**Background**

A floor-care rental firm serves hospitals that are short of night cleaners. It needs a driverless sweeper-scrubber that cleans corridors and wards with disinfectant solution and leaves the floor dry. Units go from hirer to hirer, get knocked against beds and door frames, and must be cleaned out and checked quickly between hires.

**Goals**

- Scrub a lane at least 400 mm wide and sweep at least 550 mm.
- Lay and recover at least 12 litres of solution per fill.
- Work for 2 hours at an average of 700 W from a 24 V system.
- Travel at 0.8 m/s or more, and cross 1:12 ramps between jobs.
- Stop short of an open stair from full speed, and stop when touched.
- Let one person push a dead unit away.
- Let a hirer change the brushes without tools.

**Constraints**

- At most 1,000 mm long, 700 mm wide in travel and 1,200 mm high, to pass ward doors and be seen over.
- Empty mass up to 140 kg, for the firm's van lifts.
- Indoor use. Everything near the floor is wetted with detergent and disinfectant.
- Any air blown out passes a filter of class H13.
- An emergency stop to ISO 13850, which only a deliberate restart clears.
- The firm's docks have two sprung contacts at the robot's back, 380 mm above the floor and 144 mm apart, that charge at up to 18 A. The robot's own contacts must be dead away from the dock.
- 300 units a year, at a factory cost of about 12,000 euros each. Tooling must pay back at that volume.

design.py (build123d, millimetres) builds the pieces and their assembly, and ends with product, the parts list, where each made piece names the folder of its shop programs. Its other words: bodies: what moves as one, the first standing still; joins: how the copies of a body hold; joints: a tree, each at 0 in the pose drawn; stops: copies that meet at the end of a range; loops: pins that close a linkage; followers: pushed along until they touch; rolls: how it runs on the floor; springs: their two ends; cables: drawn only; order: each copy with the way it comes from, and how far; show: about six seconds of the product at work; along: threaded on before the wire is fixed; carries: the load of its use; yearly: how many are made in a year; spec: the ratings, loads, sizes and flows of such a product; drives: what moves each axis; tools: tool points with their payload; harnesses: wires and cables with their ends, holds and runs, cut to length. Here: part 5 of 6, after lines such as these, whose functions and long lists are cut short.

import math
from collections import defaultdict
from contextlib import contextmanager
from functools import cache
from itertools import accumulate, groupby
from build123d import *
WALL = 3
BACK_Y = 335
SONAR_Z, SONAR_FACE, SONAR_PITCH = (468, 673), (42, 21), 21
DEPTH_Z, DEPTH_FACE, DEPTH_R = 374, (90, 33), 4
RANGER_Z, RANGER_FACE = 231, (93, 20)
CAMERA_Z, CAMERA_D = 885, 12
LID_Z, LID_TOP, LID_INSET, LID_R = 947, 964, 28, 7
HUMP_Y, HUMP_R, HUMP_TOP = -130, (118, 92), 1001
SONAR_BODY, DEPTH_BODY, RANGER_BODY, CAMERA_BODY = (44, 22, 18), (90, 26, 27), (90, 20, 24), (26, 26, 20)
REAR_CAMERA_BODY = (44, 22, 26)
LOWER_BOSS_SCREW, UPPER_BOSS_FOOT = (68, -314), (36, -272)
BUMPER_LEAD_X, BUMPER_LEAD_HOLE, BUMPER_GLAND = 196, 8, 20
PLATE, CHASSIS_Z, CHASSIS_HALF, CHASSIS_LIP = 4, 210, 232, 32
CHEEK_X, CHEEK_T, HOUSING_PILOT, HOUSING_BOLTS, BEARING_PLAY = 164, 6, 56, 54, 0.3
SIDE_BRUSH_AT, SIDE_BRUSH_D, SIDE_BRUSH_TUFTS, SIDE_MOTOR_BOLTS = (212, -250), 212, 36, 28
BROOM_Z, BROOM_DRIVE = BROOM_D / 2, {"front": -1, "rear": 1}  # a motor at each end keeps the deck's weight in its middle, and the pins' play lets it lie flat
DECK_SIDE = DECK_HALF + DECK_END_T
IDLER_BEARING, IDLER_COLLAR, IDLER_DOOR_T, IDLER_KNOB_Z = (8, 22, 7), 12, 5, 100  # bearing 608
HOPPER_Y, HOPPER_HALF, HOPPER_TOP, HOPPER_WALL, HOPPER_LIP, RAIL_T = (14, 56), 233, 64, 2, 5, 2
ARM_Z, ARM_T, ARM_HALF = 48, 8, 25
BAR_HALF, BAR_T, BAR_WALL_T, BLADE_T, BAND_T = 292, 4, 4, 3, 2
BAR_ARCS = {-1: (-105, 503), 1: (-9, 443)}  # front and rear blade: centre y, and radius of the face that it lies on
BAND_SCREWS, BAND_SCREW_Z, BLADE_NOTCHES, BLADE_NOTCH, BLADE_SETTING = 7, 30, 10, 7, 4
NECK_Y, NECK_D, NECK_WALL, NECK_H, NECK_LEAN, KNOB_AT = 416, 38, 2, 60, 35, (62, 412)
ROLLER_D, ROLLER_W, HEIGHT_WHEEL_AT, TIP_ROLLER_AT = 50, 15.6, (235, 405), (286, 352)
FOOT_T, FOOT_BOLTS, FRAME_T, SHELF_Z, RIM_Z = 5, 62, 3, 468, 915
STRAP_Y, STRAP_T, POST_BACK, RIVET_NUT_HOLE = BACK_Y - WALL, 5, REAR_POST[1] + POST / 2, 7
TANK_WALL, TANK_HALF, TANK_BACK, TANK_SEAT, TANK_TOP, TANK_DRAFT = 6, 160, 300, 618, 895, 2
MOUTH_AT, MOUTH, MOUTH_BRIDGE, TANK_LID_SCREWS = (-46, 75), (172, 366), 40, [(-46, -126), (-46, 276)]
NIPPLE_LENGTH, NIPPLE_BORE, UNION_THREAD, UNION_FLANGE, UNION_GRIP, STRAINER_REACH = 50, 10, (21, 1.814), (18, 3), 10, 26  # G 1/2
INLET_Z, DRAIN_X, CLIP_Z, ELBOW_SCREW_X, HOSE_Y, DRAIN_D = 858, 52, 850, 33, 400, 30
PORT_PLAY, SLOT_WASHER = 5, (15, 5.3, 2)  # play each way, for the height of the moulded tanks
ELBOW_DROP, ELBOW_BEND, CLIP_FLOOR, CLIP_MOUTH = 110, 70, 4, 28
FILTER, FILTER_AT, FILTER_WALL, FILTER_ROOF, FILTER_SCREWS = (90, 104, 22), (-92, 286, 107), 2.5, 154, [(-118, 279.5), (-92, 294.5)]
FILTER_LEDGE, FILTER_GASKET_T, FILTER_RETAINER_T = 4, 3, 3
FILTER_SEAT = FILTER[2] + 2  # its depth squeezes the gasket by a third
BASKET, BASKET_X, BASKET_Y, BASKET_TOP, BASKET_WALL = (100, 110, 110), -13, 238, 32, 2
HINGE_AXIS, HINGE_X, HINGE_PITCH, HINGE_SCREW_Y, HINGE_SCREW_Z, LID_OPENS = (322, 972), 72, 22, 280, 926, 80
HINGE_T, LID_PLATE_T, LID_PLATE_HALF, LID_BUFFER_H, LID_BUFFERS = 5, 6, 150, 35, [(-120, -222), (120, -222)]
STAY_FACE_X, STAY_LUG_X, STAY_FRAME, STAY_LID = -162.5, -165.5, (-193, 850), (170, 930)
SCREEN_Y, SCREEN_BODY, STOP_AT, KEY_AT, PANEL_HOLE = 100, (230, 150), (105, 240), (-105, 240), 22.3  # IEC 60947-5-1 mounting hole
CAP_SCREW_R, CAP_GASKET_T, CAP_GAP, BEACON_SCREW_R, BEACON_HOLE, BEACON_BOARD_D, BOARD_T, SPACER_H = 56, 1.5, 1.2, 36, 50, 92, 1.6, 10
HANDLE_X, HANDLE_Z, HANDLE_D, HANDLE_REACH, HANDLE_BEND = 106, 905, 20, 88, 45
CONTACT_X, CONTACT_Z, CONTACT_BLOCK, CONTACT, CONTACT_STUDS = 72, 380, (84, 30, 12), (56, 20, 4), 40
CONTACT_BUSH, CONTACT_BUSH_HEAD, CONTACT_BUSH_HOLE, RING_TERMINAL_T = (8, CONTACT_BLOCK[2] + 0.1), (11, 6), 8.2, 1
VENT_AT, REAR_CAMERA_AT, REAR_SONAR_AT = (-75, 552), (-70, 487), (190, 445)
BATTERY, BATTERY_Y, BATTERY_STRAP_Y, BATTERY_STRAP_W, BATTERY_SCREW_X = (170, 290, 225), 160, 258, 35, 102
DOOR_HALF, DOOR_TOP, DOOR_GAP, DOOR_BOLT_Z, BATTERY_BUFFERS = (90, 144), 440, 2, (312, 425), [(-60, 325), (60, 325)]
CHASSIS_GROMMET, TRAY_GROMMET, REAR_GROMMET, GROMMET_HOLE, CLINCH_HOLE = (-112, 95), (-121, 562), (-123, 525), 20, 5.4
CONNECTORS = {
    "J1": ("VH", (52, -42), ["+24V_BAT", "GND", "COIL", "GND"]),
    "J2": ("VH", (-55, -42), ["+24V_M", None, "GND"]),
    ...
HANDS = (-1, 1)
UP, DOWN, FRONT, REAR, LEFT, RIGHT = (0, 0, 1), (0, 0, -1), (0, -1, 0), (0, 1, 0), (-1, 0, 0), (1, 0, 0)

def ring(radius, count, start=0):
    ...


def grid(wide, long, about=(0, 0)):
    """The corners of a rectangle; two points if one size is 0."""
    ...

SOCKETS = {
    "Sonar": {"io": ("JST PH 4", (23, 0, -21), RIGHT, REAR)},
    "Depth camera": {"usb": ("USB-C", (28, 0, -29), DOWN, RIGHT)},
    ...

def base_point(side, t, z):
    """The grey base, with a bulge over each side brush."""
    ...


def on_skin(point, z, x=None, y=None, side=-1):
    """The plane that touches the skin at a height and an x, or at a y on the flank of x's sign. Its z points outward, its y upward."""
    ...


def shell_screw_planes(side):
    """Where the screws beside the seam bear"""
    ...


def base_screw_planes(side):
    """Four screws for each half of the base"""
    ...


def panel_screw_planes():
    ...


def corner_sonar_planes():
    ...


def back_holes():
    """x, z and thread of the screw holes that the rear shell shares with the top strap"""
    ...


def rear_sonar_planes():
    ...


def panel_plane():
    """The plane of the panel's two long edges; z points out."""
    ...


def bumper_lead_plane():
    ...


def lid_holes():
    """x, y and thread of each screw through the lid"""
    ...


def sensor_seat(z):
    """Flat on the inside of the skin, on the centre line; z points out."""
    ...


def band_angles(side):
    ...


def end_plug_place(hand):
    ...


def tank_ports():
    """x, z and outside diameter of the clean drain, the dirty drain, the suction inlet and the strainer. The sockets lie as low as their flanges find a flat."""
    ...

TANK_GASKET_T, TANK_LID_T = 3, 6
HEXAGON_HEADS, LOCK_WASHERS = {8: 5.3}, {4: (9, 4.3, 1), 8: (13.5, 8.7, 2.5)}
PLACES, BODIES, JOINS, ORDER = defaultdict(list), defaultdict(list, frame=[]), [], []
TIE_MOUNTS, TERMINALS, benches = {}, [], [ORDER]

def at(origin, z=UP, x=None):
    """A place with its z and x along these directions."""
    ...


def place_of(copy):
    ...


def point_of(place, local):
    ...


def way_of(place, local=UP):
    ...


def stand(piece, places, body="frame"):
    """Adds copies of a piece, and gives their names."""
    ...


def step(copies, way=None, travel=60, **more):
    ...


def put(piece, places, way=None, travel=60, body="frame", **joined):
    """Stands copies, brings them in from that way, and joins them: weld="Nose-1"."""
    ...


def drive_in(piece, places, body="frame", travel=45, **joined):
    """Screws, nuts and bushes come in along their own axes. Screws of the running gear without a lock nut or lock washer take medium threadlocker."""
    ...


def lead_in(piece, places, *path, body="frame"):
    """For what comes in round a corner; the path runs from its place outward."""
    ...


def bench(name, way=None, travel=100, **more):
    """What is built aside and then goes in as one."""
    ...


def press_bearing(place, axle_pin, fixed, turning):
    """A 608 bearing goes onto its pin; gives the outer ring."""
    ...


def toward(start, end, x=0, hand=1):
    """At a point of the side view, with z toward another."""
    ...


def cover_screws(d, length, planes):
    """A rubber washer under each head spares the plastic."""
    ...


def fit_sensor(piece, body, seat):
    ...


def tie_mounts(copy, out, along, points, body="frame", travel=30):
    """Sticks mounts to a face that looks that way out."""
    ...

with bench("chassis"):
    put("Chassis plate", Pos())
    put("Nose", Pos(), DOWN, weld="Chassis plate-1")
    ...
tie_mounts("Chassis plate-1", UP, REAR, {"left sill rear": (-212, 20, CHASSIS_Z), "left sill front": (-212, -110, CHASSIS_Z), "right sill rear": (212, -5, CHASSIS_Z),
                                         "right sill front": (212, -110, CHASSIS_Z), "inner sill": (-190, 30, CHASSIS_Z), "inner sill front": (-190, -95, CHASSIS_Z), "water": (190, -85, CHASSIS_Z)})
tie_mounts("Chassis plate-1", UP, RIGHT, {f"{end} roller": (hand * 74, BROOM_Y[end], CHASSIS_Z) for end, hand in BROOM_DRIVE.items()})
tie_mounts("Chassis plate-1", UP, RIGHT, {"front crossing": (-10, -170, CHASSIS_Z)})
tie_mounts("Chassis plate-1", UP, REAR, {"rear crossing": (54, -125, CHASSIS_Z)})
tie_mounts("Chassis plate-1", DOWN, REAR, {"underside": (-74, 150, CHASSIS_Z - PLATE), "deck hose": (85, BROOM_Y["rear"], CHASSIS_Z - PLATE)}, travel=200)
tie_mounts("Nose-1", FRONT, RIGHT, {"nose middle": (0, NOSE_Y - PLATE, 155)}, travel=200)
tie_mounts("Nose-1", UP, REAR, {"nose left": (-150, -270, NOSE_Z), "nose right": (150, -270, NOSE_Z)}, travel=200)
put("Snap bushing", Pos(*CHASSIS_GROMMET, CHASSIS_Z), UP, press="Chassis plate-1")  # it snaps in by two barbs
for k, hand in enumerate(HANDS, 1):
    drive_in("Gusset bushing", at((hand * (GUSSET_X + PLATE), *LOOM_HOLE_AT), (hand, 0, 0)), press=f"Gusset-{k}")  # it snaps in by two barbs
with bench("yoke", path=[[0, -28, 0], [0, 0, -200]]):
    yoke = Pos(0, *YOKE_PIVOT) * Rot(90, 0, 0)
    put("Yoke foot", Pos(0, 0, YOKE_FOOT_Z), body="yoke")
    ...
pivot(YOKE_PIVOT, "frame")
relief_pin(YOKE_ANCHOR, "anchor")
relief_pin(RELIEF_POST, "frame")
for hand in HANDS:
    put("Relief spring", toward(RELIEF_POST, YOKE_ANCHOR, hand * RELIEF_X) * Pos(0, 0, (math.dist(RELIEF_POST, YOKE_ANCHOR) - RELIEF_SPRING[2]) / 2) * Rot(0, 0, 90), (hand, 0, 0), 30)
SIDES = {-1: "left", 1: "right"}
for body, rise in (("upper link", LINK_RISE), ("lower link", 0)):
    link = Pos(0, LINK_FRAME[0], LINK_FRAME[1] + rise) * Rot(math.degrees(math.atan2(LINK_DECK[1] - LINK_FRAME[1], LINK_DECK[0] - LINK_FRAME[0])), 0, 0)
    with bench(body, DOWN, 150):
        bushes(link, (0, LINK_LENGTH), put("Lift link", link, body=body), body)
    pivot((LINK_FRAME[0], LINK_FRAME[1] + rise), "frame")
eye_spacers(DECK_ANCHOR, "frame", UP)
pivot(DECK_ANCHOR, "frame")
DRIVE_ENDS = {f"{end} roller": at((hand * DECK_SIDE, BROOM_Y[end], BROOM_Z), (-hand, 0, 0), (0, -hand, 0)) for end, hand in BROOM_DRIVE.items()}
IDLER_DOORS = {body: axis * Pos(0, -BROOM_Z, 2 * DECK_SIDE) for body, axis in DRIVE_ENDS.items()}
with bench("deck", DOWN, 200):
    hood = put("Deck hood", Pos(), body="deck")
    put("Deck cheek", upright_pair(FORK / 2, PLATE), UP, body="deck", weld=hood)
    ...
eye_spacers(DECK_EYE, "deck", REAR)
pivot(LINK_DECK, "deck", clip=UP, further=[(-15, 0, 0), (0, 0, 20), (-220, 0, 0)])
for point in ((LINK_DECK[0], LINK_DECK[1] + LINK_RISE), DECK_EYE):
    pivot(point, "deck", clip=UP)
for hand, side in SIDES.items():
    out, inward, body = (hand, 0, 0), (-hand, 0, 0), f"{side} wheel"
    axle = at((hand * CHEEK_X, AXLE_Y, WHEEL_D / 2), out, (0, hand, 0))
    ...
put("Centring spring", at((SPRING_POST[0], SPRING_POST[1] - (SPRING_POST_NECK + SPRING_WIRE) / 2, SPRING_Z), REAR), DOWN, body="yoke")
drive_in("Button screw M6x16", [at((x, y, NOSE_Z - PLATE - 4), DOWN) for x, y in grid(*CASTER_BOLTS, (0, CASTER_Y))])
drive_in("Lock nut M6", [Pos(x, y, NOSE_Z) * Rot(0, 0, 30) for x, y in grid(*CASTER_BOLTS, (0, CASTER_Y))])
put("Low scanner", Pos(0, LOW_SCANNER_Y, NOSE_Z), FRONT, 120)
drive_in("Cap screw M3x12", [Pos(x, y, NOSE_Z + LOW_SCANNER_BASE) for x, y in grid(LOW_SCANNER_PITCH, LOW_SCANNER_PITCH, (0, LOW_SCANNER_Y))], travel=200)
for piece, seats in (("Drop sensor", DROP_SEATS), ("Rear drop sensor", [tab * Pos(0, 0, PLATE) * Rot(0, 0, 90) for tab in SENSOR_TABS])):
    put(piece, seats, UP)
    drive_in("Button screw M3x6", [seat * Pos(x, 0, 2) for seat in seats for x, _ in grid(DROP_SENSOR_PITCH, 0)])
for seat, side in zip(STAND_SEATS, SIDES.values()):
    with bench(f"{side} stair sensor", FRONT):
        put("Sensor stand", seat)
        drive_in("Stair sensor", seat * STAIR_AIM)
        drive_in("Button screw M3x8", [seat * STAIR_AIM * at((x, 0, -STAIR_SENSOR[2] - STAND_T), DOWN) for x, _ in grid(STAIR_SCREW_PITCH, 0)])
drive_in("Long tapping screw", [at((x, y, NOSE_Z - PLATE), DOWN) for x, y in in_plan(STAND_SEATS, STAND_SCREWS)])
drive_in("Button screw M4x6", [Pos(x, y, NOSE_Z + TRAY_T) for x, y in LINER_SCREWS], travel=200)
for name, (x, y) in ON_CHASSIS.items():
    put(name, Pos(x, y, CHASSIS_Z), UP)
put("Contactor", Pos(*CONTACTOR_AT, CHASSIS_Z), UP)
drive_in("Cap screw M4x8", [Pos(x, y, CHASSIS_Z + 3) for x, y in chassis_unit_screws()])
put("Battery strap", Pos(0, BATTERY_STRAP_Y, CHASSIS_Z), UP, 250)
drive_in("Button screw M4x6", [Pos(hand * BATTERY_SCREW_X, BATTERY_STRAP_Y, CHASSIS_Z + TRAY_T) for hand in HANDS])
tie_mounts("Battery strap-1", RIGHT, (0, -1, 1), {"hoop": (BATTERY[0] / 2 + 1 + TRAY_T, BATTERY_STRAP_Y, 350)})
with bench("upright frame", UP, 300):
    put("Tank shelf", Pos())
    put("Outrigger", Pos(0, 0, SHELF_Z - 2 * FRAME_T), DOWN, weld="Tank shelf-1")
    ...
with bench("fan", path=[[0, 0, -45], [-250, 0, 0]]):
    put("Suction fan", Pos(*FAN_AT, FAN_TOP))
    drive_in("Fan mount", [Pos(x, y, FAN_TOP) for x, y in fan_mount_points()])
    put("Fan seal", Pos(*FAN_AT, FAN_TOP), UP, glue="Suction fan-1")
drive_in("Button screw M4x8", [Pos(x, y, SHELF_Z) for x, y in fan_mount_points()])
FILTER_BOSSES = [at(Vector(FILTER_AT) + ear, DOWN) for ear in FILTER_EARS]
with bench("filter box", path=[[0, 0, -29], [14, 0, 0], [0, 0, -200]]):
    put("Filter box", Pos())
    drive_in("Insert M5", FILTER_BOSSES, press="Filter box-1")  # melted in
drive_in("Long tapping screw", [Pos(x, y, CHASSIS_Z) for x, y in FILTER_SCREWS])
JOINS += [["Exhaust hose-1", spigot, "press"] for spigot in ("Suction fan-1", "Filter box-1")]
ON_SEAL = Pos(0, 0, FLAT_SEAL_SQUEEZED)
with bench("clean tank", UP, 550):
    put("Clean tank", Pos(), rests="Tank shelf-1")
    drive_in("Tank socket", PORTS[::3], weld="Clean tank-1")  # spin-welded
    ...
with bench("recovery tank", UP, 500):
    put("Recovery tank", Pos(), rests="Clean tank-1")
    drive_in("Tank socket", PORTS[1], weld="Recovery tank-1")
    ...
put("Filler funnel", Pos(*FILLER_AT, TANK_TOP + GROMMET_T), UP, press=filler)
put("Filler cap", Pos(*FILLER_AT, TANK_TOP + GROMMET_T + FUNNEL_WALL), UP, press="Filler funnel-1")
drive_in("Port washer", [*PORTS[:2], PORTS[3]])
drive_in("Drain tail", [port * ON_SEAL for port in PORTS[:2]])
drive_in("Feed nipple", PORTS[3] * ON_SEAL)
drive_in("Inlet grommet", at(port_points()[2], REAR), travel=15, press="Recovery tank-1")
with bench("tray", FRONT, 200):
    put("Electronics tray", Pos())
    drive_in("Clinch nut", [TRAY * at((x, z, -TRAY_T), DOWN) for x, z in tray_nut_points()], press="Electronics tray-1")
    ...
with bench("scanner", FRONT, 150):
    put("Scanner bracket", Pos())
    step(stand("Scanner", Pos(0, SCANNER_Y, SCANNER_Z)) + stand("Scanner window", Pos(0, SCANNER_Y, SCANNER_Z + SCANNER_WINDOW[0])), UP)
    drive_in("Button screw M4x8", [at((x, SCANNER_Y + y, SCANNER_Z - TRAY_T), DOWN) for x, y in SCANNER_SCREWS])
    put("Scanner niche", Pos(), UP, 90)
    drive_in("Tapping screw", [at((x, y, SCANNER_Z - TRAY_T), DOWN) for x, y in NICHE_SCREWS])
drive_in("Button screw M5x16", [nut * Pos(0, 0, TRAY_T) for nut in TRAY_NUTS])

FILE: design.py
# ---- base cover
with bench("base cover", FRONT, 420):
    put("Base cover", Pos())
    put("Bumper", Pos(), bumper_lead_plane().z_dir, glue="Base cover-1")
    for piece in ("Left slot wing", "Right slot wing"):
        put(piece, Pos(), REAR, glue="Base cover-1")
    drive_in("Corner sonar", [plane.location for plane in corner_sonar_planes()], glue="Base cover-1")
cover_screws(6, 10, base_screw_planes(-1))
put("Rear base cover", Pos(), REAR, 400)
cover_screws(6, 10, base_screw_planes(1))

# ---- rear shell and handle
with bench("rear shell", REAR, 400):
    put("Rear shell", Pos())
    seat = at((REAR_CAMERA_AT[0], STRAP_Y, REAR_CAMERA_AT[1]), REAR, LEFT)
    put("Rear holder", seat, FRONT, glue="Rear shell-1")
    fit_sensor("Rear camera", REAR_CAMERA_BODY, seat)
    drive_in("Rear sonar", [plane.offset(0.15).location for plane in rear_sonar_planes()], glue="Rear shell-1")
cover_screws(5, 10, shell_screw_planes(1))
put("Handle", Pos(0, STRAP_Y, HANDLE_Z), REAR)
for piece, under in (("Lock washer M8", 0), ("Cap screw M8x20", LOCK_WASHERS[8][2])):
    drive_in(piece, [at((hand * HANDLE_X, POST_BACK - under, HANDLE_Z), FRONT) for hand in HANDS])
UNION = place_of("Feed nipple-1") * Pos(0, 0, NIPPLE_LENGTH)
drive_in("Union washer", UNION)
step(stand("Strainer", UNION * ON_SEAL) + stand("Union nut", UNION * ON_SEAL), REAR)

# ---- the battery slides in from behind, and its door follows
put("Battery", Pos(0, BATTERY_Y, CHASSIS_Z), REAR, 360)
with bench("battery door", REAR):
    put("Battery door", Pos())
    drive_in("Battery buffer", [at((x, POST_BACK, z), FRONT) for x, z in BATTERY_BUFFERS])
    drive_in("Button screw M6x10", [at((x, POST_BACK + PLATE, z), REAR) for x, z in BATTERY_BUFFERS])
    for hand, side in SIDES.items():
        contact = at((hand * CONTACT_X, POST_BACK + PLATE, CONTACT_Z), REAR)
        with bench(f"{side} contact", REAR):
            put("Contact block", contact)
            heads = [contact * Pos(-way * hand * CONTACT_STUDS / 2, 0, CONTACT_BLOCK[2] - CONTACT_BUSH[1]) for way in (1, -1)]
            TERMINALS += put("Contact bush", heads, FRONT)[:1]
            drive_in("Charging contact", contact * Pos(0, 0, CONTACT_BLOCK[2]))
            drive_in("Countersunk screw M4x30", [contact * Pos(x, 0, CONTACT_BLOCK[2] + CONTACT[2]) for x, _ in grid(CONTACT_STUDS, 0)])
            seats = [head * at((0, 0, -CONTACT_BUSH_HEAD[1] - terminal), DOWN) for head, terminal in zip(heads, (RING_TERMINAL_T, 0))]
            drive_in("Lock washer M4", seats)
            drive_in("Nut M4", [seat * Pos(0, 0, LOCK_WASHERS[4][2]) for seat in seats])
        drive_in("Button screw M4x16", [contact * Pos(x, 0, CONTACT_BLOCK[2]) for x, _ in grid(CONTACT_BLOCK[0] - 12, 0)])
drive_in("Button screw M5x16", [nut * Pos(0, 0, PLATE) for nut in DOOR_NUTS])

# ---- hoses at the back, and the recovery tank's lid
with bench("inlet", REAR, 200):
    put("Inlet elbow", Pos(0, 0, INLET_Z))
    put("Elbow flange", at((0, BACK_Y, INLET_Z), REAR), FRONT, 130, weld="Inlet elbow-1")
for piece, under in (("Plain washer", 0), ("Button screw M5x16", SLOT_WASHER[2])):
    drive_in(piece, [at((hand * ELBOW_SCREW_X, BACK_Y + FRAME_T + under, INLET_Z), REAR) for hand in HANDS])
with bench("basket", path=[[0, -22, 0], [0, 0, 200]]):
    put("Debris basket", Pos(0, BASKET_Y, INLET_Z))
    drive_in("Inlet grommet", at((0, BASKET_Y, INLET_Z), REAR), press=["Debris basket-1", "Inlet elbow-1"])
with bench("tank lid", UP):
    put("Tank lid", Pos(0, 0, TANK_TOP + TANK_GASKET_T - 0.9))
    put("Tank gasket", Pos(0, 0, TANK_TOP - 0.9), DOWN, glue="Tank lid-1")
drive_in("Thumb screw", [Pos(x, y, TANK_TOP + TANK_GASKET_T - 0.9 + TANK_LID_T) for x, y in TANK_LID_SCREWS])
put("Hose clip", [Pos(x, BACK_Y, CLIP_Z) for x, _, _ in tank_ports()[:2]], REAR)
drive_in("Button screw M5x12", [at((hand * DRAIN_X, BACK_Y + CLIP_FLOOR, CLIP_Z), REAR) for hand in HANDS])
for k, (piece, (x, z, _)) in enumerate(zip(("Clean drain hose", "Dirty drain hose"), tank_ports())):
    with bench(piece.lower(), REAR, 150):
        hose = put(piece, Pos(x, 0, z), press=f"Drain tail-{k + 1}")
        put("Hose clamp", at((x, BACK_Y + 4, z), REAR) * Rot(0, 0, 45), FRONT, clamp=hose)

# ---- lid
for piece, z, way in (("Nut M5", RIM_Z + FRAME_T, UP), ("Lid buffer", LID_TOP - WALL - LID_BUFFER_H, UP), ("Lock nut M5", RIM_Z, DOWN)):
    drive_in(piece, [at((x, y, z), way) for x, y in LID_BUFFERS])
BEACON = Pos(0, HUMP_Y, HUMP_TOP)
UNDER_LID = LID_TOP - WALL - LID_PLATE_T
with bench("lid", path=[[0, 0, 45], [0, 60, 0], [0, 0, 200]]):
    put("Lid", Pos(), body="lid")
    put("Lid seal", Pos(), UP, body="lid", glue="Lid-1")
    put("Sound membrane", Pos(0, HUMP_Y), DOWN, body="lid", glue="Lid-1")
    put("Lid plate", Pos(), DOWN, body="lid", glue="Lid-1")
    tie_mounts("Lid plate-1", DOWN, RIGHT, {"lid hinge": (20, 272, UNDER_LID)}, "lid")
    tie_mounts("Lid plate-1", DOWN, REAR, {"lid side": (137, 140, UNDER_LID), "lid front": (137, 20, UNDER_LID)}, "lid")
    put("Touch screen", Pos(0, SCREEN_Y, LID_TOP), UP, body="lid", glue="Lid-1")
    for piece, (x, y) in (("Stop button", STOP_AT), ("Key switch", KEY_AT)):
        put(piece, Pos(x, y, LID_TOP), UP, body="lid")
        drive_in("Panel nut", at((x, y, LID_TOP - WALL), DOWN), "lid")
    drive_in("Board spacer", [BEACON * Pos(x, y) for x, y in ring(BEACON_SCREW_R, 3, 30)], "lid")
    drive_in("Button screw M3x6", [BEACON * at((x, y, -WALL), DOWN) for x, y in ring(BEACON_SCREW_R, 3, 30)], "lid")
    drive_in("Beacon board", BEACON * Pos(0, 0, SPACER_H), "lid")
    drive_in("Button screw M3x6", [BEACON * Pos(x, y, SPACER_H + BOARD_T) for x, y in ring(BEACON_SCREW_R, 3, 30)], "lid")
    drive_in("Cap gasket", BEACON, "lid")
    drive_in("Beacon cap", BEACON * Pos(0, 0, CAP_GAP), "lid")
    drive_in("Long tapping screw", [BEACON * at((x, y, -WALL), DOWN) for x, y in ring(CAP_SCREW_R, 3, 90)], "lid")
    for hand in HANDS:
        step(stand("Hinge base", Pos(hand * HINGE_X, *HINGE_AXIS)) + stand("Hinge leaf", Pos(hand * HINGE_X, *HINGE_AXIS), "lid"), UP)
    drive_in("Button screw M5x20", [Pos(x, y, LID_TOP + HINGE_T) for x, y, d in lid_holes() if d == 5], "lid")
    drive_in("Lock nut M5", [at((x, y, UNDER_LID), DOWN) for x, y, d in lid_holes() if d == 5], "lid")
    STAY_X = STAY_FACE_X - 8
    step(stand("Stay tube", toward(STAY_FRAME, STAY_LID, STAY_X), "stay") + stand("Stay rod", toward(STAY_LID, STAY_FRAME, STAY_X), "stay rod"), LEFT)
    drive_in("Stay screw", at((STAY_LUG_X, *STAY_LID), LEFT), "lid")
    drive_in("Nut M6", at((STAY_LUG_X + LID_PLATE_T, *STAY_LID), RIGHT), "lid", 15)
drive_in("Button screw M5x16", [at((x, BACK_Y + HINGE_T, z), REAR) for x, z, _ in back_holes() if z == HINGE_SCREW_Z])
drive_in("Shoulder screw", at((STAY_FACE_X, *STAY_FRAME), LEFT))
drive_in("Nut M6", at((STAY_FACE_X + CHEEK_T, *STAY_FRAME), RIGHT))

# ---- front shell and service panel
with bench("front shell", FRONT, 450):
    put("Front shell", Pos())
    for piece in ("Panel frame", "Lower boss", "Upper boss"):
        put(piece, Pos(), REAR, 400, glue="Front shell-1")
    drive_in("Insert M3", [plane.offset(-WALL).location for plane in panel_screw_planes()], press="Panel frame-1")  # melted in
    fit_sensor("Ranging camera", RANGER_BODY, sensor_seat(RANGER_Z))
    fit_sensor("Colour camera", CAMERA_BODY, sensor_seat(CAMERA_Z))
    drive_in("Ranging window", sensor_seat(RANGER_Z), glue="Front shell-1")
lead_in("Button screw M4x10", [Pos(hand * LOWER_BOSS_SCREW[0], LOWER_BOSS_SCREW[1], CHASSIS_Z + 5) for hand in HANDS], (0, 0, 160), (0, -200, 0))
cover_screws(5, 10, shell_screw_planes(-1))
with bench("service panel", FRONT):
    put("Service panel", panel_plane().location)
    put("Sonar holder", [sensor_seat(z) for z in SONAR_Z], REAR, glue="Service panel-1")
    put("Depth holder", sensor_seat(DEPTH_Z), REAR, glue="Service panel-1")
    for z in SONAR_Z:
        fit_sensor("Sonar", SONAR_BODY, sensor_seat(z))
    fit_sensor("Depth camera", DEPTH_BODY, sensor_seat(DEPTH_Z))
    drive_in("Depth window", sensor_seat(DEPTH_Z), glue="Service panel-1")
cover_screws(3, 8, panel_screw_planes())

# ---- brushes and squeegee
for hand, side in SIDES.items():
    put("Side brush", Pos(hand * SIDE_BRUSH_AT[0], SIDE_BRUSH_AT[1]), DOWN, body=f"{side} brush float")
for body, axis in DRIVE_ENDS.items():
    door, out = IDLER_DOORS[body], way_of(axis)
    put("Roller brush", axis * Pos(0, 0, DECK_SIDE), out, 560, body)
    with bench(f"{body} door", out):
        idler = door * at((0, BROOM_Z, 0), DOWN)
        axle_pin = drive_in("Idler pin", idler, "deck", weld=put("Idler door", door, body="deck"))
        drive_in("Idler hub", idler, body, press=press_bearing(idler * Pos(0, 0, IDLER_COLLAR), axle_pin[0], "deck", body))
    drive_in("Star knob", door * Pos(0, IDLER_KNOB_Z, IDLER_DOOR_T), "deck")
lead_in("Hopper", Pos(0, sum(HOPPER_Y) / 2, HOPPER_TOP), (0, 0, HOPPER_LIP + 1), (560, 0, 0), body="deck")
JOINS.append(["Hopper-1", "Hopper rail-1", "rests"])
put("Filter gasket", Pos(FILTER_AT) * Pos(0, 0, (FILTER[2] + FILTER_SEAT - FILTER_GASKET_T) / 2), DOWN, 40)
put("Exhaust filter", Pos(FILTER_AT), DOWN, 40)
put("Filter retainer", Pos(FILTER_AT) * Pos(0, 0, -FILTER_RETAINER_T), DOWN, 40)
drive_in("Flat thumb screw", [boss * Pos(0, 0, FILTER_RETAINER_T) for boss in FILTER_BOSSES], travel=25)
HEIGHT_WHEELS = [at((hand * HEIGHT_WHEEL_AT[0], HEIGHT_WHEEL_AT[1], ROLLER_D / 2), (hand, 0, 0), (0, hand, 0)) for hand in HANDS]
TIP_ROLLERS = [Pos(hand * TIP_ROLLER_AT[0], TIP_ROLLER_AT[1], ARM_Z) for hand in HANDS]
ROLLERS = dict(zip([f"{side} {kind}" for kind in ("height wheel", "tip roller") for side in SIDES.values()], HEIGHT_WHEELS + TIP_ROLLERS))
NECK = Pos(0, NECK_Y, ARM_Z) * Rot(-NECK_LEAN, 0, 90)
with bench("squeegee bar", DOWN):
    LIPS = {side: Pos(0, BAR_ARCS[side][0]) * Rot(0, 0, 90) for side in HANDS}
    put("Squeegee plate", Pos(0, 0, ARM_Z - BAR_T), body="squeegee")
    for piece, places, way in (("Front lip", LIPS[-1], DOWN), ("Rear lip", LIPS[1], DOWN), ("Wheel lug", [wheel * Pos(0, 0, -ARM_T) for wheel in HEIGHT_WHEELS], DOWN),
                               ("Suction neck", NECK, UP), ("Weld stud", [Pos(hand * KNOB_AT[0], KNOB_AT[1], ARM_Z) for hand in HANDS], UP)):
        put(piece, places, way, body="squeegee", weld="Squeegee plate-1")
    put("End plug", [end_plug_place(hand) for hand in HANDS], DOWN, body="squeegee", glue=["Front lip-1", "Rear lip-1"])
    for side, name in ((-1, "Front"), (1, "Rear")):
        put(f"{name} blade", LIPS[side], DOWN, body="squeegee")
        put(f"{name} band", LIPS[side], DOWN, body="squeegee")
        face = at((BAR_ARCS[side][1] + side * (BLADE_T + BAND_T), 0, BAND_SCREW_Z), (side, 0, 0))
        drive_in("Button screw M4x10", [LIPS[side] * Rot(0, 0, a) * face for a in band_angles(side)], "squeegee", 10)
    for body, place in ROLLERS.items():
        drive_in("Roller", place * Pos(0, 0, 0.2), body)
        drive_in("Shoulder screw", place, "squeegee")
    drive_in("Lock nut M6", [place * at((0, 0, -BAR_T), DOWN) for place in TIP_ROLLERS], "squeegee")
drive_in("Star knob", [Pos(hand * KNOB_AT[0], KNOB_AT[1], ARM_Z + ARM_T) for hand in HANDS], "squeegee")


# ================================================================ wiring

HARNESSES = []
COLOURS = {"+24V_BAT": "red", "+24V": "orange", "+24V_M": "red", "+5V": "red", "GND": "black", "CAN_H": "yellow", "CAN_L": "green"}
BUS = CONNECTORS["J10"][2]
CORDSET_D = {3: 3.5, 4: 3.9}  # by the number of cores


def plug(copy, socket=None, **more):
    """The end that goes to a socket of a bought unit; the first, if none is named."""
    found, place = SOCKETS[copy.rpartition("-")[0]], place_of(copy)
    kind, mouth, out, row = found[socket or next(iter(found))]
    return {"on": copy, "by": kind, "at": point_of(place, mouth), "out": way_of(place, out), "row": way_of(place, row), **more}


def headers(*references, **more):
    return {reference: {"board": "Controller board-1", "ref": reference, **more} for reference in references}


def wires(reference, first, last, end, size, amps):
    """From these pins of a connector of the controller to the pins of an end, in order."""
    nets = CONNECTORS[reference][2]
    pins = [pin for pin in range(first, last + 1) if nets[pin - 1]]
    return [[nets[pin - 1], f"{reference}.{pin}", f"{end}.{k}", f"{size} {COLOURS.get(nets[pin - 1], ('blue', 'white')[pin % 2])}", amps] for k, pin in enumerate(pins, 1)]


def cordset(start, nets, first, last, end, amps):
    """A sensor's jacketed cable, from these pins of a plug with these nets."""
    count = last - first + 1
    cores = [[nets[first + k - 1], str(first + k), str(k + 1), colour, amps] for k, colour in enumerate(("brown", "black", "white")[:count - 1] + ("blue",))]
    return {"kind": f"{count}x0.14 PUR cable", "d": CORDSET_D[count], "from": start, "to": end, "cores": cores}


def cordsets(reference, first, count, amps, *ends):
    """To like sensors, from a row of pins of a connector of the controller."""
    return [cordset(reference, CONNECTORS[reference][2], first + k * count, first + (k + 1) * count - 1, end, amps) for k, end in enumerate(ends)]


def straight(nets, size, amps, a="a", b="b", first=1):
    """Pin to like pin."""
    return [[net, f"{a}.{k}", f"{b}.{k}", f"{size} {COLOURS.get(net, ('blue', 'white', 'brown')[k % 3])}", amps] for k, net in enumerate(nets, first)]


def ready_made(kind, d, amps, a="a", b="b"):
    return [{"kind": kind, "d": d, "from": a, "to": b, "amps": amps}]


def harness(name, after, ends, runs, bundle=5, cover=None, forks=None, stuck=None, **content):
    """bundle: its diameter under the ties. forks: point and direction of each breakout. stuck: holds by glue."""
    holds = {key: {"at": point, "along": along} for key, (point, along) in (forks or {}).items()} | (stuck or {})
    for key in (stop for run in runs for stop in run if stop in TIE_MOUNTS):
        mount = place_of(TIE_MOUNTS[key])
        holds[key] = {"tie": TIE_MOUNTS[key], "at": point_of(mount, (0, 0, 5.2 + bundle / 2)), "along": way_of(mount, RIGHT)}
    HARNESSES.append({"name": name, "after": after, "ends": ends, "holds": holds, "runs": [{"via": run, "cover": cover} for run in runs] if cover else runs, **content})


def link(name, after, a, b, *way, **more):
    harness(name, after, {"a": a, "b": b}, [["a", *way, "b"]], **more)


# ---- battery, fuses and contactor
FUSES, BLOCK, HEAVY, POWER = "Main fuse box-1", "Fuse block-1", "16 mm2 silicone", "2.5 mm2 silicone"
# Both plugs are pulled at the open door, which isolates the battery and lets it slide out.
harness("Battery lead", "@tray", {"a": plug("Battery-1", after="Battery-1"), "b": plug(FUSES, "battery"), "gauge": plug("Battery-1", "can", after="Battery-1"), "bus": plug("Brush driver-1", "can out", keyed="either socket will do")},
        [["a", 125, (80, 326, 262), "rear"], ["gauge", 200, (-10, 316, 356), (70, 316, 352), "rear"], ["rear", 52, "hoop", 175, (112, 200, 425), "lead rear", 215, (112, 35, 430), "lead front", 140, (88, -100, 420), "front"],
         ["front", 165, (88, -85, 275), "b"], ["front", 270, (122, -140, 290), (126, -225, 284), (118, -256, 318), "bus"]],
        15, forks={"rear": ((102, 292, 312), (0, -1, 1)), "front": ((88, -100, 345), DOWN)},
        wires=straight(["+24V_BAT", "GND"], HEAVY, 60), cables=[{"kind": "3x0.14 screened cable, twisted", "d": 3.6, "from": "gauge", "to": "bus", "cores": [[net, str(k), str(k), COLOURS[net], 0.05] for k, net in enumerate(BUS, 1)]}])
link("Contactor feed", "Contactor-1", plug(FUSES, "plus"), plug("Contactor-1", "in"), 51, wires=straight(["+24V_BAT"], HEAVY, 56))
link("Fuse block feed", "Contactor-1", plug("Contactor-1", "out"), plug(BLOCK, "plus"), 42, wires=straight(["+24V_M"], HEAVY, 56))
link("Fuse block return", "Contactor-1", plug(FUSES, "minus"), plug(BLOCK, "minus"), 140, wires=straight(["GND"], HEAVY, 56))
studs = {pole: {"on": bush, "by": "ring M4", "at": point_of(place_of(bush), (0, 0, -CONTACT_BUSH_HEAD[1])), "out": UP, "row": FRONT, "after": bush} for pole, bush in zip(("minus", "plus"), TERMINALS)}
# The diode leaves the bare contacts dead off the dock; the lead's slack lets the door be turned aside.
harness("Charging lead", "@upright frame", studs | {"diode": plug("Charge diode-1", "in", keyed="pins in, sockets out")},
        [["minus", 160, (-30, 316, 425), "fork"], ["plus", 60, "fork"], ["fork", 310, (104, 296, 442), (135, 278, 430), (175, 270, 365), (140, 262, 295), "diode"]],
        forks={"fork": ((78, 315, 440), (1, -0.3, 0.3))}, wires=[["CHARGE", "plus.1", "diode.1", f"{POWER} red", 18], ["GND", "minus.1", "diode.2", f"{POWER} black", 18]])
link("Charge feed", "@upright frame", plug("Charge diode-1", "out", keyed="pins in, sockets out"), plug(FUSES, "charge"), 250, (140, 241, 400), "shelf rear", 130, "shelf middle", 130, "shelf front", 350, (165, -120, 420), (186, -170, 330), (186, -245, 255),
     bundle=8, wires=straight(["+24V_BAT", "GND"], POWER, 18))

# ---- drives
SUPPLY, PHASES = ["+24V_M", "GND"], ["U", "V", "W"]
link("Wheel supply", "@tray", plug(BLOCK, "wheels", keyed="by length"), plug("Wheel driver-1"), 105, (-115, -270, 320), wires=straight(SUPPLY, "AWG12 silicone", 20))
link("Brush supply", "@tray", plug(BLOCK, "brushes", keyed="by length"), plug("Brush driver-1"), 190, (-70, -280, 315), (5, -272, 338), wires=straight(SUPPLY, POWER, 15))
link("Fan supply", "@fan", plug(BLOCK, "fan", keyed="by length"), plug("Suction fan-1"), 140, (-85, -168, 260), (-87, -166, 320), wires=straight(SUPPLY, POWER, 15))
link("Front roller lead", "@tray", plug("Brush gearmotor-1"), plug("Brush driver-1", "motor 1", keyed="by length"), 140, (-130, -99, 238), "front roller", 110, (-48, -125, 228), "front crossing", 125, (30, -182, 245),
     bundle=8, cover="sleeve", wires=straight(PHASES, "1.5 mm2 silicone", 8))
link("Rear roller lead", "@tray", plug("Brush gearmotor-2"), plug("Brush driver-1", "motor 2", keyed="by length"), 140, (130, -26, 238), "rear roller", 125, (46, -50, 226), "rear crossing", 140, (62, -165, 245), (90, -192, 275),
     bundle=8, cover="sleeve", wires=straight(PHASES, "1.5 mm2 silicone", 8))


def wheel_harness(k, side, fork, runs):
    ends = {"motor": plug(f"Wheel gearmotor-{k}"), "encoder": plug(f"Wheel gearmotor-{k}", "encoder"),
            "output": plug("Wheel driver-1", f"power {k}", keyed="by length"), "input": plug("Wheel driver-1", f"encoder {k}", keyed="by length")}
    cores = [[net, str(pin), str(pin), colour, 0.1] for pin, (net, colour) in enumerate(zip(("+5V", "GND", "A+", "A-", "B+", "B-"), ("brown", "white", "green", "yellow", "grey", "pink")), 1)]
    hand = HANDS[k - 1]
    harness(f"{side} wheel harness", "@tray", ends, runs, 10, "braid", forks={"top": ((hand * 160, 175, 350), (hand, -0.5, 0)), "fork": (fork, (-hand, 0, 0.4))},
            wires=straight(PHASES, "AWG16", 8, "output", "motor") + straight(["BRAKE+", "BRAKE-", "FREEWHEEL"], "AWG22", 0.4, "output", "motor", 4),
            cables=[{"kind": "6x0.14 screened cable, twisted pairs", "d": 4.6, "from": "input", "to": "encoder", "cores": cores}])


wheel_harness(1, "Left", (-128, -198, 260), [["motor", 56, "top"], ["encoder", 76, "top"], ["top", 235, (-208, 125, 300), "left sill rear", 135, "left sill front", 170, (-195, -190, 245), "fork"], ["fork", 62, "output"], ["fork", 78, "input"]])
wheel_harness(2, "Right", (-2, -205, 268), [["motor", 56, "top"], ["encoder", 76, "top"], ["top", 260, (212, 125, 300), "right sill rear", 110, "right sill front", 305, (195, -190, 245), (100, -205, 262), "fork"], ["fork", 62, "output"], ["fork", 80, "input"]])

# ---- from the controller
harness("Left loom", "@tray", headers("J2", "J4") | {"supply": plug(BLOCK, "board"), "brush": plug("Side gearmotor-1"), "deck": plug("Deck actuator-1"), "squeegee": plug("Squeegee actuator-1"), "fan": plug("Suction fan-1", "speed")},
        [["J2", 95, (-70, -230, 448), "board"], ["J4", 58, "board"], ["board", 80, "tray left", 70, "foot"], ["foot", 115, (-165, -240, 265), "supply"], ["foot", 165, (-205, -245, 245), "brush"],
         ["foot", 105, (-182, -172, 280), "post back"], ["post back", 95, (-105, -158, 305), "fan"], ["post back", 195, (-40, -135, 288), "deck"],
         ["foot", 170, (-180, -178, 255), "inner sill front", 130, "inner sill", 235, (-150, 90, 235), (*CHASSIS_GROMMET, 225), (*CHASSIS_GROMMET, 192), "underside", 110, (-76, 190, 165), "squeegee"]],
        9, "braid", forks={"board": ((-120, -214, 430), (-1, 0.4, -0.8)), "foot": ((-146, -196, 305), DOWN)},
        wires=wires("J2", 1, 3, "supply", "AWG18", 6) + wires("J4", 1, 2, "brush", "AWG18", 1.3) + wires("J4", 3, 4, "deck", "AWG18 flex", 1.5) + wires("J4", 5, 6, "squeegee", "AWG18 flex", 1.5) + wires("J4", 7, 9, "fan", "AWG24", 0.01))
harness("Right loom", "@tray", headers("J1", "J5") | {"supply": plug(FUSES, "logic"), "coil": plug("Contactor-1", "coil"), "brush": plug("Side gearmotor-2"), "pump": plug("Pump-1", keyed="by length"), "valve": plug("Water valve-1", keyed="by length")},
        [["J1", 95, (68, -230, 448), "board"], ["J5", 58, "board"], ["board", 80, "tray right", 70, "foot"], ["foot", 105, (128, -250, 292), "supply"], ["foot", 195, (110, -232, 288), (25, -255, 298), "coil"], ["foot", 170, (208, -235, 260), "brush"],
         ["foot", 165, (178, -170, 270), "water", 70, "wet"], ["wet", 54, "valve"], ["wet", 215, (165, 20, 285), (140, 100, 305), "pump"]],
        9, "braid", forks={"board": ((120, -214, 430), (1, 0.4, -0.8)), "foot": ((146, -196, 305), DOWN), "wet": ((188, -25, 238), (0, 1, 0.4))},
        wires=wires("J1", 1, 2, "supply", "AWG18", 3.5) + wires("J1", 3, 4, "coil", "AWG22", 0.2) + wires("J5", 1, 2, "brush", "AWG18", 1.3) + wires("J5", 3, 4, "pump", "AWG18", 0.6) + wires("J5", 5, 6, "valve", "AWG18", 0.2))
link("Computer supply", "@tray", headers("J3")["J3"], plug("Computer-1", "power"), 120, (-29, -250, 560), (-30, -262, 590), wires=straight(["+24V", "GND"], "AWG18", 3.2))
CAN = dict(cover="twisted", wires=straight(BUS, "AWG24", 0.05))
link("Computer CAN", "@tray", headers("J10")["J10"], plug("Computer-1", "can"), 115, (14, -245, 560), (11, -256, 590), **CAN)
link("Wheel CAN", "@tray", headers("J11")["J11"], plug("Wheel driver-1", "can in", keyed="either socket will do"), 130, (-35, -235, 440), (-55, -242, 400), **CAN)
link("Brush CAN", "@tray", plug("Wheel driver-1", "can out", keyed="either socket will do"), plug("Brush driver-1", "can in"), 95, (0, -248, 384), **CAN)
link("Torque off", "@tray", headers("J12")["J12"], plug("Wheel driver-1", "torque off"), 195, (-10, -250, 440), (-80, -256, 400), wires=straight(CONNECTORS["J12"][2], "AWG22", 0.02))

harness("Float leads", "@scanner", headers("J9", fitted_in_place=True) | {"clean": plug("Float switch-1"), "dirty": plug("Float switch-2")},
        [["J9", 170, (-102, -218, 552), (TRAY_GROMMET[0], -195, TRAY_GROMMET[1]), (TRAY_GROMMET[0], -164, TRAY_GROMMET[1]), "tray back", 50, "fork"], ["fork", 102, (8, -150, 528), "clean"], ["fork", 135, "tray back top", 135, (20, -182, 785), "dirty"]],
        3, forks={"fork": ((-15, -165, 570), RIGHT)}, wires=wires("J9", 1, 2, "clean", "AWG24", 0.01) + wires("J9", 3, 4, "dirty", "AWG24", 0.01))
bumper_lead = bumper_lead_plane().offset(-BUMPER_GLAND).location
COVER_PLUG = {"by": "Micro-Fit 2x5", "at": (200, -212, 200), "row": RIGHT, "body": "frame", "after": "@base cover"}
COVER_NETS = CONNECTORS["J6"][2][:10]
harness("Base sensor loom", "@tray", headers("J6", "J14") | {"cover": COVER_PLUG | {"out": UP, "mates": "Base cover loom.plug"}, "left": plug("Drop sensor-1"), "right": plug("Drop sensor-2"),
                                                            "left stair": plug("Stair sensor-1"), "right stair": plug("Stair sensor-2")},
        [["J6", 135, (130, -228, 490), "right flange top", 115, "right flange foot", 60, "split"], ["J14", 110, (130, -222, 480), "right flange top"], ["split", 80, "cover"], ["split", 110, (162, -226, 220), "fork"],
         ["fork", 115, "nose right", 48, "right"], ["nose right", 130, (120, -297, 100), (80, -296, 126), "right stair"],
         ["fork", 180, (120, -238, 150), "nose middle", 230, (-120, -236, 150), (-146, -240, 112), "nose left", 48, "left"], ["nose left", 130, (-120, -297, 100), (-80, -296, 126), "left stair"]],
        10, forks={"split": ((166, -218, 275), DOWN), "fork": ((156, -228, 172), DOWN)},
        wires=wires("J6", 1, 10, "cover", "AWG26", 0.03), cables=cordsets("J6", 11, 3, 0.02, "left", "right") + cordsets("J14", 1, 3, 0.1, "left stair", "right stair"))
# The leads of the cover's own sensors are glued along its inside on the bench, and part from the chassis at one plug.
dabs = {f"dab {k}": on_skin(base_point, 53, x).offset(-WALL - 3) for k, x in enumerate((-235, -145, -50, 50, 185, 240), 1)}
harness("Base cover loom", "Corner sonar-2", {"plug": COVER_PLUG | {"out": DOWN, "mates": "Base sensor loom.cover"}, "left": plug("Corner sonar-1"), "right": plug("Corner sonar-2"),
                                              "bumper": {"on": "Bumper-1", "by": "lead", "at": point_of(bumper_lead, (0, 0, 0)), "out": way_of(bumper_lead, DOWN)}},
        [["left", 80, (-250, -282, 80), "dab 1", 105, "dab 2", 100, "dab 3", 105, "dab 4", 145, "dab 5", 70, "dab 6", 115, "fork"], ["bumper", 65, "dab 6"], ["right", 65, "fork"], ["fork", 115, (240, -215, 140), "plug"]],
        forks={"fork": ((252, -232, 105), UP)}, stuck={name: {"by": "glue", "on": "Base cover-1", "at": point_of(dab.location, (0, 0, 0)), "along": way_of(dab.location, RIGHT)} for name, dab in dabs.items()},
        cables=[cordset("plug", COVER_NETS, 1, 4, "left", 0.03), cordset("plug", COVER_NETS, 5, 8, "right", 0.03)],
        wires=[[net, f"plug.{8 + k}", f"bumper.{k}", f"AWG26 {COLOURS.get(net, 'white')}", 0.03] for k, net in enumerate(COVER_NETS[8:], 1)])
harness("Rear sensor loom", "@tray", headers("J13", fitted_in_place=True, keyed="by length") | {"computer": plug("Computer-1", "rear"), "camera": plug("Rear camera-1"), "left": plug("Rear sonar-1"), "right": plug("Rear sonar-2"),
                                                                                                "left drop": plug("Rear drop sensor-1"), "right drop": plug("Rear drop sensor-2", keyed="by label")},
        [["J13", 85, (-100, -236, 516), "front"], ["computer", 180, (-158, -225, 600), (-140, -245, 550), "front"], ["front", 115, (REAR_GROMMET[0], -164, REAR_GROMMET[1]), "tray back low"],
         {"via": ["tray back low", 170, (-5, -166, 490), (8, -145, 455), "loom front"], "cover": "sleeve"},  # round the shelf's front edge
         ["loom front", 170, "loom middle", 150, "loom rear", 50, "rear"],
         ["rear", 200, (-100, 284, 452), "left"], ["rear", 180, (100, 280, 448), "right"], ["rear", 115, (16, 314, 462), "camera"],
         ["rear", 165, (-30, 275, 452), "left corner", 250, (-200, 262, 400), "left drop"], ["rear", 150, (50, 275, 450), "right corner", 255, (205, 268, 400), "right drop"]],
        10, forks={"front": ((REAR_GROMMET[0], -205, REAR_GROMMET[1]), FRONT), "rear": ((10, 262, 455), REAR)},
        cables=cordsets("J13", 1, 4, 0.03, "left", "right") + cordsets("J13", 9, 3, 0.02, "left drop", "right drop") + ready_made("USB cable", 3.5, 0.4, "computer", "camera"))
harness("Panel sonar loom", "@front shell", headers("J7") | {"low": plug("Sonar-1", keyed="by length"), "high": plug("Sonar-2", keyed="by length")},
        [["J7", 65, "fork"], ["fork", 155, (85, -295, 500), "low"], ["fork", 225, (110, -295, 610), (75, -300, 668), "high"]],
        cover="twisted", forks={"fork": ((60, -255, 545), (0.5, -1, 0))}, wires=wires("J7", 1, 4, "low", "AWG26", 0.03) + wires("J7", 5, 8, "high", "AWG26", 0.03))
harness("Lid loom", "@lid", headers("J8") | {"computer": plug("Computer-1", "screen"), "screen": plug("Touch screen-1"), "key": plug("Key switch-1"), "stop": plug("Stop button-1"), "beacon": {"board": "Beacon board-1", "ref": "J1"}},
        [["J8", 190, (115, -222, 560), (152, -200, 620), "fork"], ["computer", 63, "fork"],
         ["fork", 170, (176, -190, 755), "post side", 130, (182, -150, 888), "rim front", 100, "rim middle", 130, "rim rear", 145, (168, 185, 914), "rim top", 205, (140, 300, 934), (85, 292, 939), "lid hinge", 56, "rear"],
         ["rear", 80, "key"], ["rear", 105, (20, 200, 942), "corner"], ["corner", 60, "stop"], ["corner", 115, (125, 185, 944), "lid side", 125, "lid front", 50, "front"], ["front", 90, (92, -35, 944), "screen"], ["front", 195, (30, -105, 959), "beacon"]],
        9, "braid", forks={"fork": ((150, -198, 680), UP), "rear": ((-18, 238, 944), FRONT), "corner": ((65, 197, 942), RIGHT), "front": ((122, -25, 946), (-0.7, -1, 0))},
        wires=wires("J8", 1, 4, "key", "AWG20 flex", 3.5) + wires("J8", 5, 8, "stop", "AWG22 flex", 0.3) + wires("J8", 9, 12, "beacon", "AWG22 flex", 0.1), cables=ready_made("USB cable", 4, 1.2, "computer", "screen"))

# ---- scanners and cameras
ETHERNET, USB = ready_made("Cat6 slim patch cable", 4, 0.3), ready_made("USB cable", 4, 0.4)
link("Scanner cable", "@scanner", plug("Scanner-1"), plug("Computer-1", "scanner"), 230, (-35, -215, 722), (-115, -212, 720), (-145, -212, 692), cables=ETHERNET)
link("Low scanner cable", "@tray", plug("Low scanner-1"), plug("Computer-1", "low scanner"), 395, (-25, -248, 95), (-120, -246, 134), (-168, -232, 180), "left flange foot", 210, "left flange top", 195, (-145, -255, 590), (-100, -284, 612), bundle=4, cables=ETHERNET)
link("Colour camera cable", "@front shell", plug("Colour camera-1"), plug("Computer-1", "camera"), 235, (30, -240, 880), (125, -200, 865), "post front", 180, (150, -214, 760), (146, -220, 695), bundle=4, cables=USB)
link("Ranging camera cable", "@front shell", plug("Ranging camera-1"), plug("Computer-1", "ranger", keyed="either socket will do"), 345, (60, -315, 300), (128, -240, 410), "tray middle", 205, (115, -250, 575), (88, -286, 604), bundle=4, cables=USB)
link("Depth camera cable", "@front shell", plug("Depth camera-1"), plug("Computer-1", "depth", keyed="either socket will do"), 360, (10, -268, 405), (-50, -280, 500), (20, -290, 600), cables=USB)

# ---- water
HOSE = [{"kind": "PU hose 6x4", "d": 6, "from": "a", "to": "b"}]
link("Suction line", "@clean tank", plug("Strainer-1", after="Strainer-1"), plug("Pump-1", "in"), 152, (100, 300, 456), "hose", 285, (100, 130, 425), (112, 62, 340), bundle=6, cables=HOSE)
link("Pump line", "Contactor-1", plug("Pump-1", "out"), plug("Water valve-1", "in"), 150, (150, 69, 322), cables=HOSE)
link("Deck line", "Contactor-1", plug("Water valve-1", "out"), plug("Feed elbow-1"), 180, (160, 48, 160), (105, 25, 182), "deck hose", 280, (105, -90, 190), (185, -140, 160), bundle=6, cables=HOSE)
# The overflow ends under the chassis, ahead of the squeegee.
link("Overflow hose", "@clean tank", plug("Overflow elbow-1"), {"by": "open", "at": (196, 312, 170), "out": UP}, 370, "shelf side", 240, (186, 250, 410), "post foot", 143, (188, 316, 232),
     bundle=16, cables=[{"kind": "PU hose 16x12", "d": 16, "from": "a", "to": "b"}])

# ================================================================ what each piece is

# Made pieces by material and finish.
MADE = {
    ("ABS", "#ecebe6 paint"): ["Front shell", "Rear shell", "Service panel", "Lid"],
    ("ABS", "#b9b9b4 plastic"): ["Panel frame"],
    ("ABS", "#4b4742 plastic"): ["Base cover", "Rear base cover"],
    ("mild steel S235", "#4b4742 paint"): ["Battery door"],
    ("PC", "#ee6f35 plastic"): ["Beacon cap"],
    ("PA12", "#ecebe6 plastic"): ["Scanner niche", "Lower boss", "Upper boss", "Sonar holder", "Depth holder", "Rear holder", "Float housing"],
    ("PA12", "#1d1d1d plastic"): ["Hose clip", "Sensor stand"],
    ("PA12", "#4b4742 plastic"): ["Left slot wing", "Right slot wing"],
    ("PP", "#1d1d1d plastic"): ["Filter box"],
    ("PP", "#2a5caa plastic"): ["Filler funnel"],
    ("phenolic laminate", "#1d1d1d plastic"): ["Contact block"],
    ("brass C360", "nickel"): ["Contact bush"],
    ("aluminium 5052-H32", "#1d1d1d paint"): ["Slot liner"],
    ("PP", "#e8c81e plastic"): ["Debris basket", "Hopper"],
    ("HDPE", "#c9dcea plastic"): ["Clean tank"],
    ("HDPE", "#5d6166 plastic"): ["Recovery tank", "Standpipe"],
    ("acrylic", "#17140f plastic"): ["Depth window", "Ranging window"],
    ("acrylic", "clear"): ["Tank lid"],
    ("acetal (POM)", "#f0eee6 plastic"): ["Roller", "Eye spacer", "Yoke spacer", "Idler hub"],
    ("foam", "black rubber"): ["Tank gasket", "Fan seal", "Filter gasket"],
    ("silicone", "#ecebe6 rubber"): ["Cap gasket"],
    ("rubber NR", "#b5403a rubber"): ["Front blade", "Rear blade", "End plug"],
    ("mild steel S235", "#2c2e31 paint"): ["Chassis plate", "Nose", "Nose rib", "Bumper bow", "Sensor tab", "Gusset", "Link lug", "Keel", "Motor cheek", "Cross member", "Actuator post", "Base bracket", "Battery strap", "Scanner bracket"],
    ("mild steel S235", "#70757a paint"): ["Front post", "Rear post", "Post foot", "Tank shelf", "Outrigger", "Tank stop", "Top rim", "Top strap", "Stay lug", "Shell bracket"],
    ("stainless steel 304", "stainless steel"): ["Deck hood", "Deck cheek", "Left deck end", "Right deck end", "Idler door", "Idler pin", "Hopper rail", "Spray bar", "King pin",
                                                 "Swing stop", "Lift link", "Yoke", "Yoke foot", "Spring post", "Trailing arm", "Arm boss", "Squeegee plate",
                                                 "Centring cam", "Centring lever", "Lever boss", "Lever pin", "Cam roller pin", "Filter retainer", "Centring spring", "Relief spring",
                                                 "Front lip", "Rear lip", "Front band", "Rear band", "Wheel lug", "Suction neck", "Inlet elbow", "Elbow flange", "Wheel washer"],
    ("stainless steel 303", "stainless steel"): ["Pivot pin", "Yoke pin", "Relief pin", "Seal sleeve"],
    ("steel C45", "zinc steel"): ["Wheel shaft"],
    ("aluminium 6061-T6", "aluminium"): ["Bearing housing", "Drive hub"],
    ("aluminium 6061-T4", "#2c2e31 paint"): ["Handle"],
    ("aluminium 5052-H32", "aluminium"): ["Electronics tray", "Lid plate"],
    ("copper", "nickel"): ["Charging contact"],
    ("FR4", "green"): ["Controller board", "Beacon board"],
}
# Bought units: each of their parts with finish, material and grams.
UNITS = {
    "servo motor 24 V 200 W with right-angle gear 26:1, hollow shaft 20, spring brake, 1000-line encoder, and freewheel lever with detents and switch": [
        ("Wheel gearmotor", "#33363a paint", "aluminium", 4600), ("Wheel gearmotor output", "steel", "steel", 300), ("Freewheel lever", "#e8c81e paint", "steel", 120)],
    "drive wheel 200 x 50, urethane on aluminium, keyed bore 20": [("Wheel", "aluminium", "aluminium", 850), ("Tyre", "#6d6d6d rubber", "polyurethane", 540)],
    "low twin-wheel swivel castor 50 mm, 120 kg": [("Caster plate", "zinc steel", "steel", 300), ("Caster fork", "chrome", "steel", 260), ("Caster wheel", "#1c1c1a plastic", "polyurethane", 60)],
    "geared DC motor 24 V 30 W, 27:1, 120 rpm, hexagon shaft 10": [("Side gearmotor", "#33363a paint", "steel", 780), ("Side gearmotor shaft", "steel", "steel", 80)],
    "geared brushless motor 24 V 180 W, IP67 with potted lead, flat offset gearbox 3:1, 1000 rpm": [("Brush gearmotor", "#1e1e20 paint", "aluminium", 2100), ("Brush gearmotor shaft", "steel", "stainless steel 304", 70)],
    "lead screw linear actuator 24 V 500 N, stroke 50, 10 mm/s, with limit switches": [("Deck actuator", "aluminium", "aluminium", 750), ("Deck actuator rod", "chrome", "steel", 150)],
    "lead screw linear actuator 24 V 500 N, stroke 15, 3 mm/s, IP66, with limit switches": [("Squeegee actuator", "aluminium", "aluminium", 700), ("Squeegee actuator rod", "chrome", "steel", 150)],
    "side brush 212 mm, nylon bristle, hexagon bore 10": [("Side brush", "#1a1913 plastic", "PP", 190)],
    "roller scrub brush 72 x 462, nylon bristle, slotted sockets 28": [("Roller brush", "#1f2f6b plastic", "PP", 480)],
    "bypass suction fan 24 V 370 W brushless, with driver, soft start and tacho output": [("Suction fan", "zinc steel", "steel", 1900)],
    "diaphragm dosing pump 24 V 15 W, 1 l/min": [("Pump", "black plastic", "PP", 480)],
    "solenoid water valve 24 V 5 W, normally shut": [("Water valve", "black plastic", "PA6", 160)],
    "bowl strainer with shut-off cock, 50 mesh, union nut G 1/2 to push-in 6": [("Strainer", "#d8d8d8 plastic", "PP", 55), ("Union nut", "#d8d8d8 plastic", "PP", 4)],
    "long reducing nipple G 3/4 to G 1/2, flat seats": [("Feed nipple", "black plastic", "PP", 24)],
    "flat sealing washer G 3/4, 36 x 2": [("Port washer", "black rubber", "rubber EPDM", 1)],
    "flat union washer G 1/2, 18 x 10 x 2": [("Union washer", "black rubber", "rubber EPDM", 0.4)],
    "flanged spin-weld tank socket G 3/4": [("Tank socket", "white plastic", "HDPE", 7)],
    "long hose tail G 3/4 with collar, 25 mm": [("Drain tail", "black plastic", "PP", 18)],
    "worm-drive hose clamp DIN 3017 20-32 x 9, stainless": [("Hose clamp", "stainless steel", "stainless steel 304", 15)],
    "tank elbow 20 mm, push-in 16": [("Overflow elbow", "black plastic", "PP", 12)],
    "sealing plug DIN 906 M10 x 1, stainless": [("Spray plug", "stainless steel", "stainless steel 304", 4)],
    "swivel push-in elbow M10 x 1, 6 mm": [("Feed elbow", "#2a5caa plastic", "acetal (POM)", 10)],
    "side-mounted reed float switch": [("Float switch", "white plastic", "PP", 25)],
    "thick-walled float ball 50 mm": [("Float ball", "white plastic", "PP", 35)],
    "vented push-in filler cap 33 mm": [("Filler cap", "#2a5caa plastic", "TPE", 15)],
    "drain hose 25 mm with cuff and stopper, 450 long": [("Clean drain hose", "#2a5caa rubber", "rubber EPDM", 130)],
    "drain hose 25 mm with cuff and stopper, 300 long": [("Dirty drain hose", "black rubber", "rubber EPDM", 85)],
    "tank grommet 20 mm": [("Fitting grommet", "black rubber", "rubber EPDM", 4)],
    "tank grommet 38 mm": [("Inlet grommet", "black rubber", "rubber EPDM", 7)],
    "rubber mount 15 x 20, M4": [("Fan mount", "black rubber", "rubber NR", 9)],
    "rubber buffer 15 x 35, M5 x 20": [("Lid buffer", "black rubber", "rubber NR", 14)],
    "radial shaft seal 25 x 35 x 7": [("Lip seal", "black rubber", "rubber NBR", 6)],
    "sealed ball bearing 608-2RS, 8 x 22 x 7, stainless": [("Idler inner ring", "stainless steel", "stainless steel 420", 4), ("Idler outer ring", "stainless steel", "stainless steel 420", 8)],
    "parallel key DIN 6885 A 6 x 6 x 20": [("Key", "steel", "steel", 5)],
    "flanged polymer bush 10 x 12 x 5": [("Flanged bush", "#d9c98a plastic", "acetal (POM)", 1)],
    "flanged polymer bush 16 x 18 x 12": [("Swing bush", "#d9c98a plastic", "acetal (POM)", 2)],
    "shoulder screw ISO 7379 8 x 16 M6, stainless": [("Shoulder screw", "stainless steel", "stainless steel 304", 14)],
    "low-head shoulder screw 8 x 10 M6, stainless": [("Stay screw", "stainless steel", "stainless steel 304", 9)],
    "weld stud M8 x 25, stainless": [("Weld stud", "stainless steel", "stainless steel 304", 10)],
    "star knob 40 mm, M8": [("Star knob", "#e8c81e plastic", "PA6", 28)],
    "knurled thumb screw DIN 464 M5 x 16, stainless": [("Thumb screw", "stainless steel", "stainless steel 304", 17)],
    "flat knurled thumb screw DIN 653 M5 x 16, stainless": [("Flat thumb screw", "stainless steel", "stainless steel 304", 12)],
    "rubber washer 3.4 x 7 x 1": [("Cover washer M3", "#ecebe6 rubber", "rubber EPDM", 0.1)],
    "rubber washer 5.5 x 11 x 1": [("Cover washer M5", "#ecebe6 rubber", "rubber EPDM", 0.1)],
    "rubber washer 6.6 x 13 x 1": [("Cover washer M6", "black rubber", "rubber EPDM", 0.1)],
    "wedge-lock washer DIN 25201 M8, stainless": [("Lock washer M8", "stainless steel", "stainless steel 316", 1.5)],
    "conical spring washer DIN 6796 M4, stainless": [("Lock washer M4", "stainless steel", "stainless spring steel 301", 0.4)],
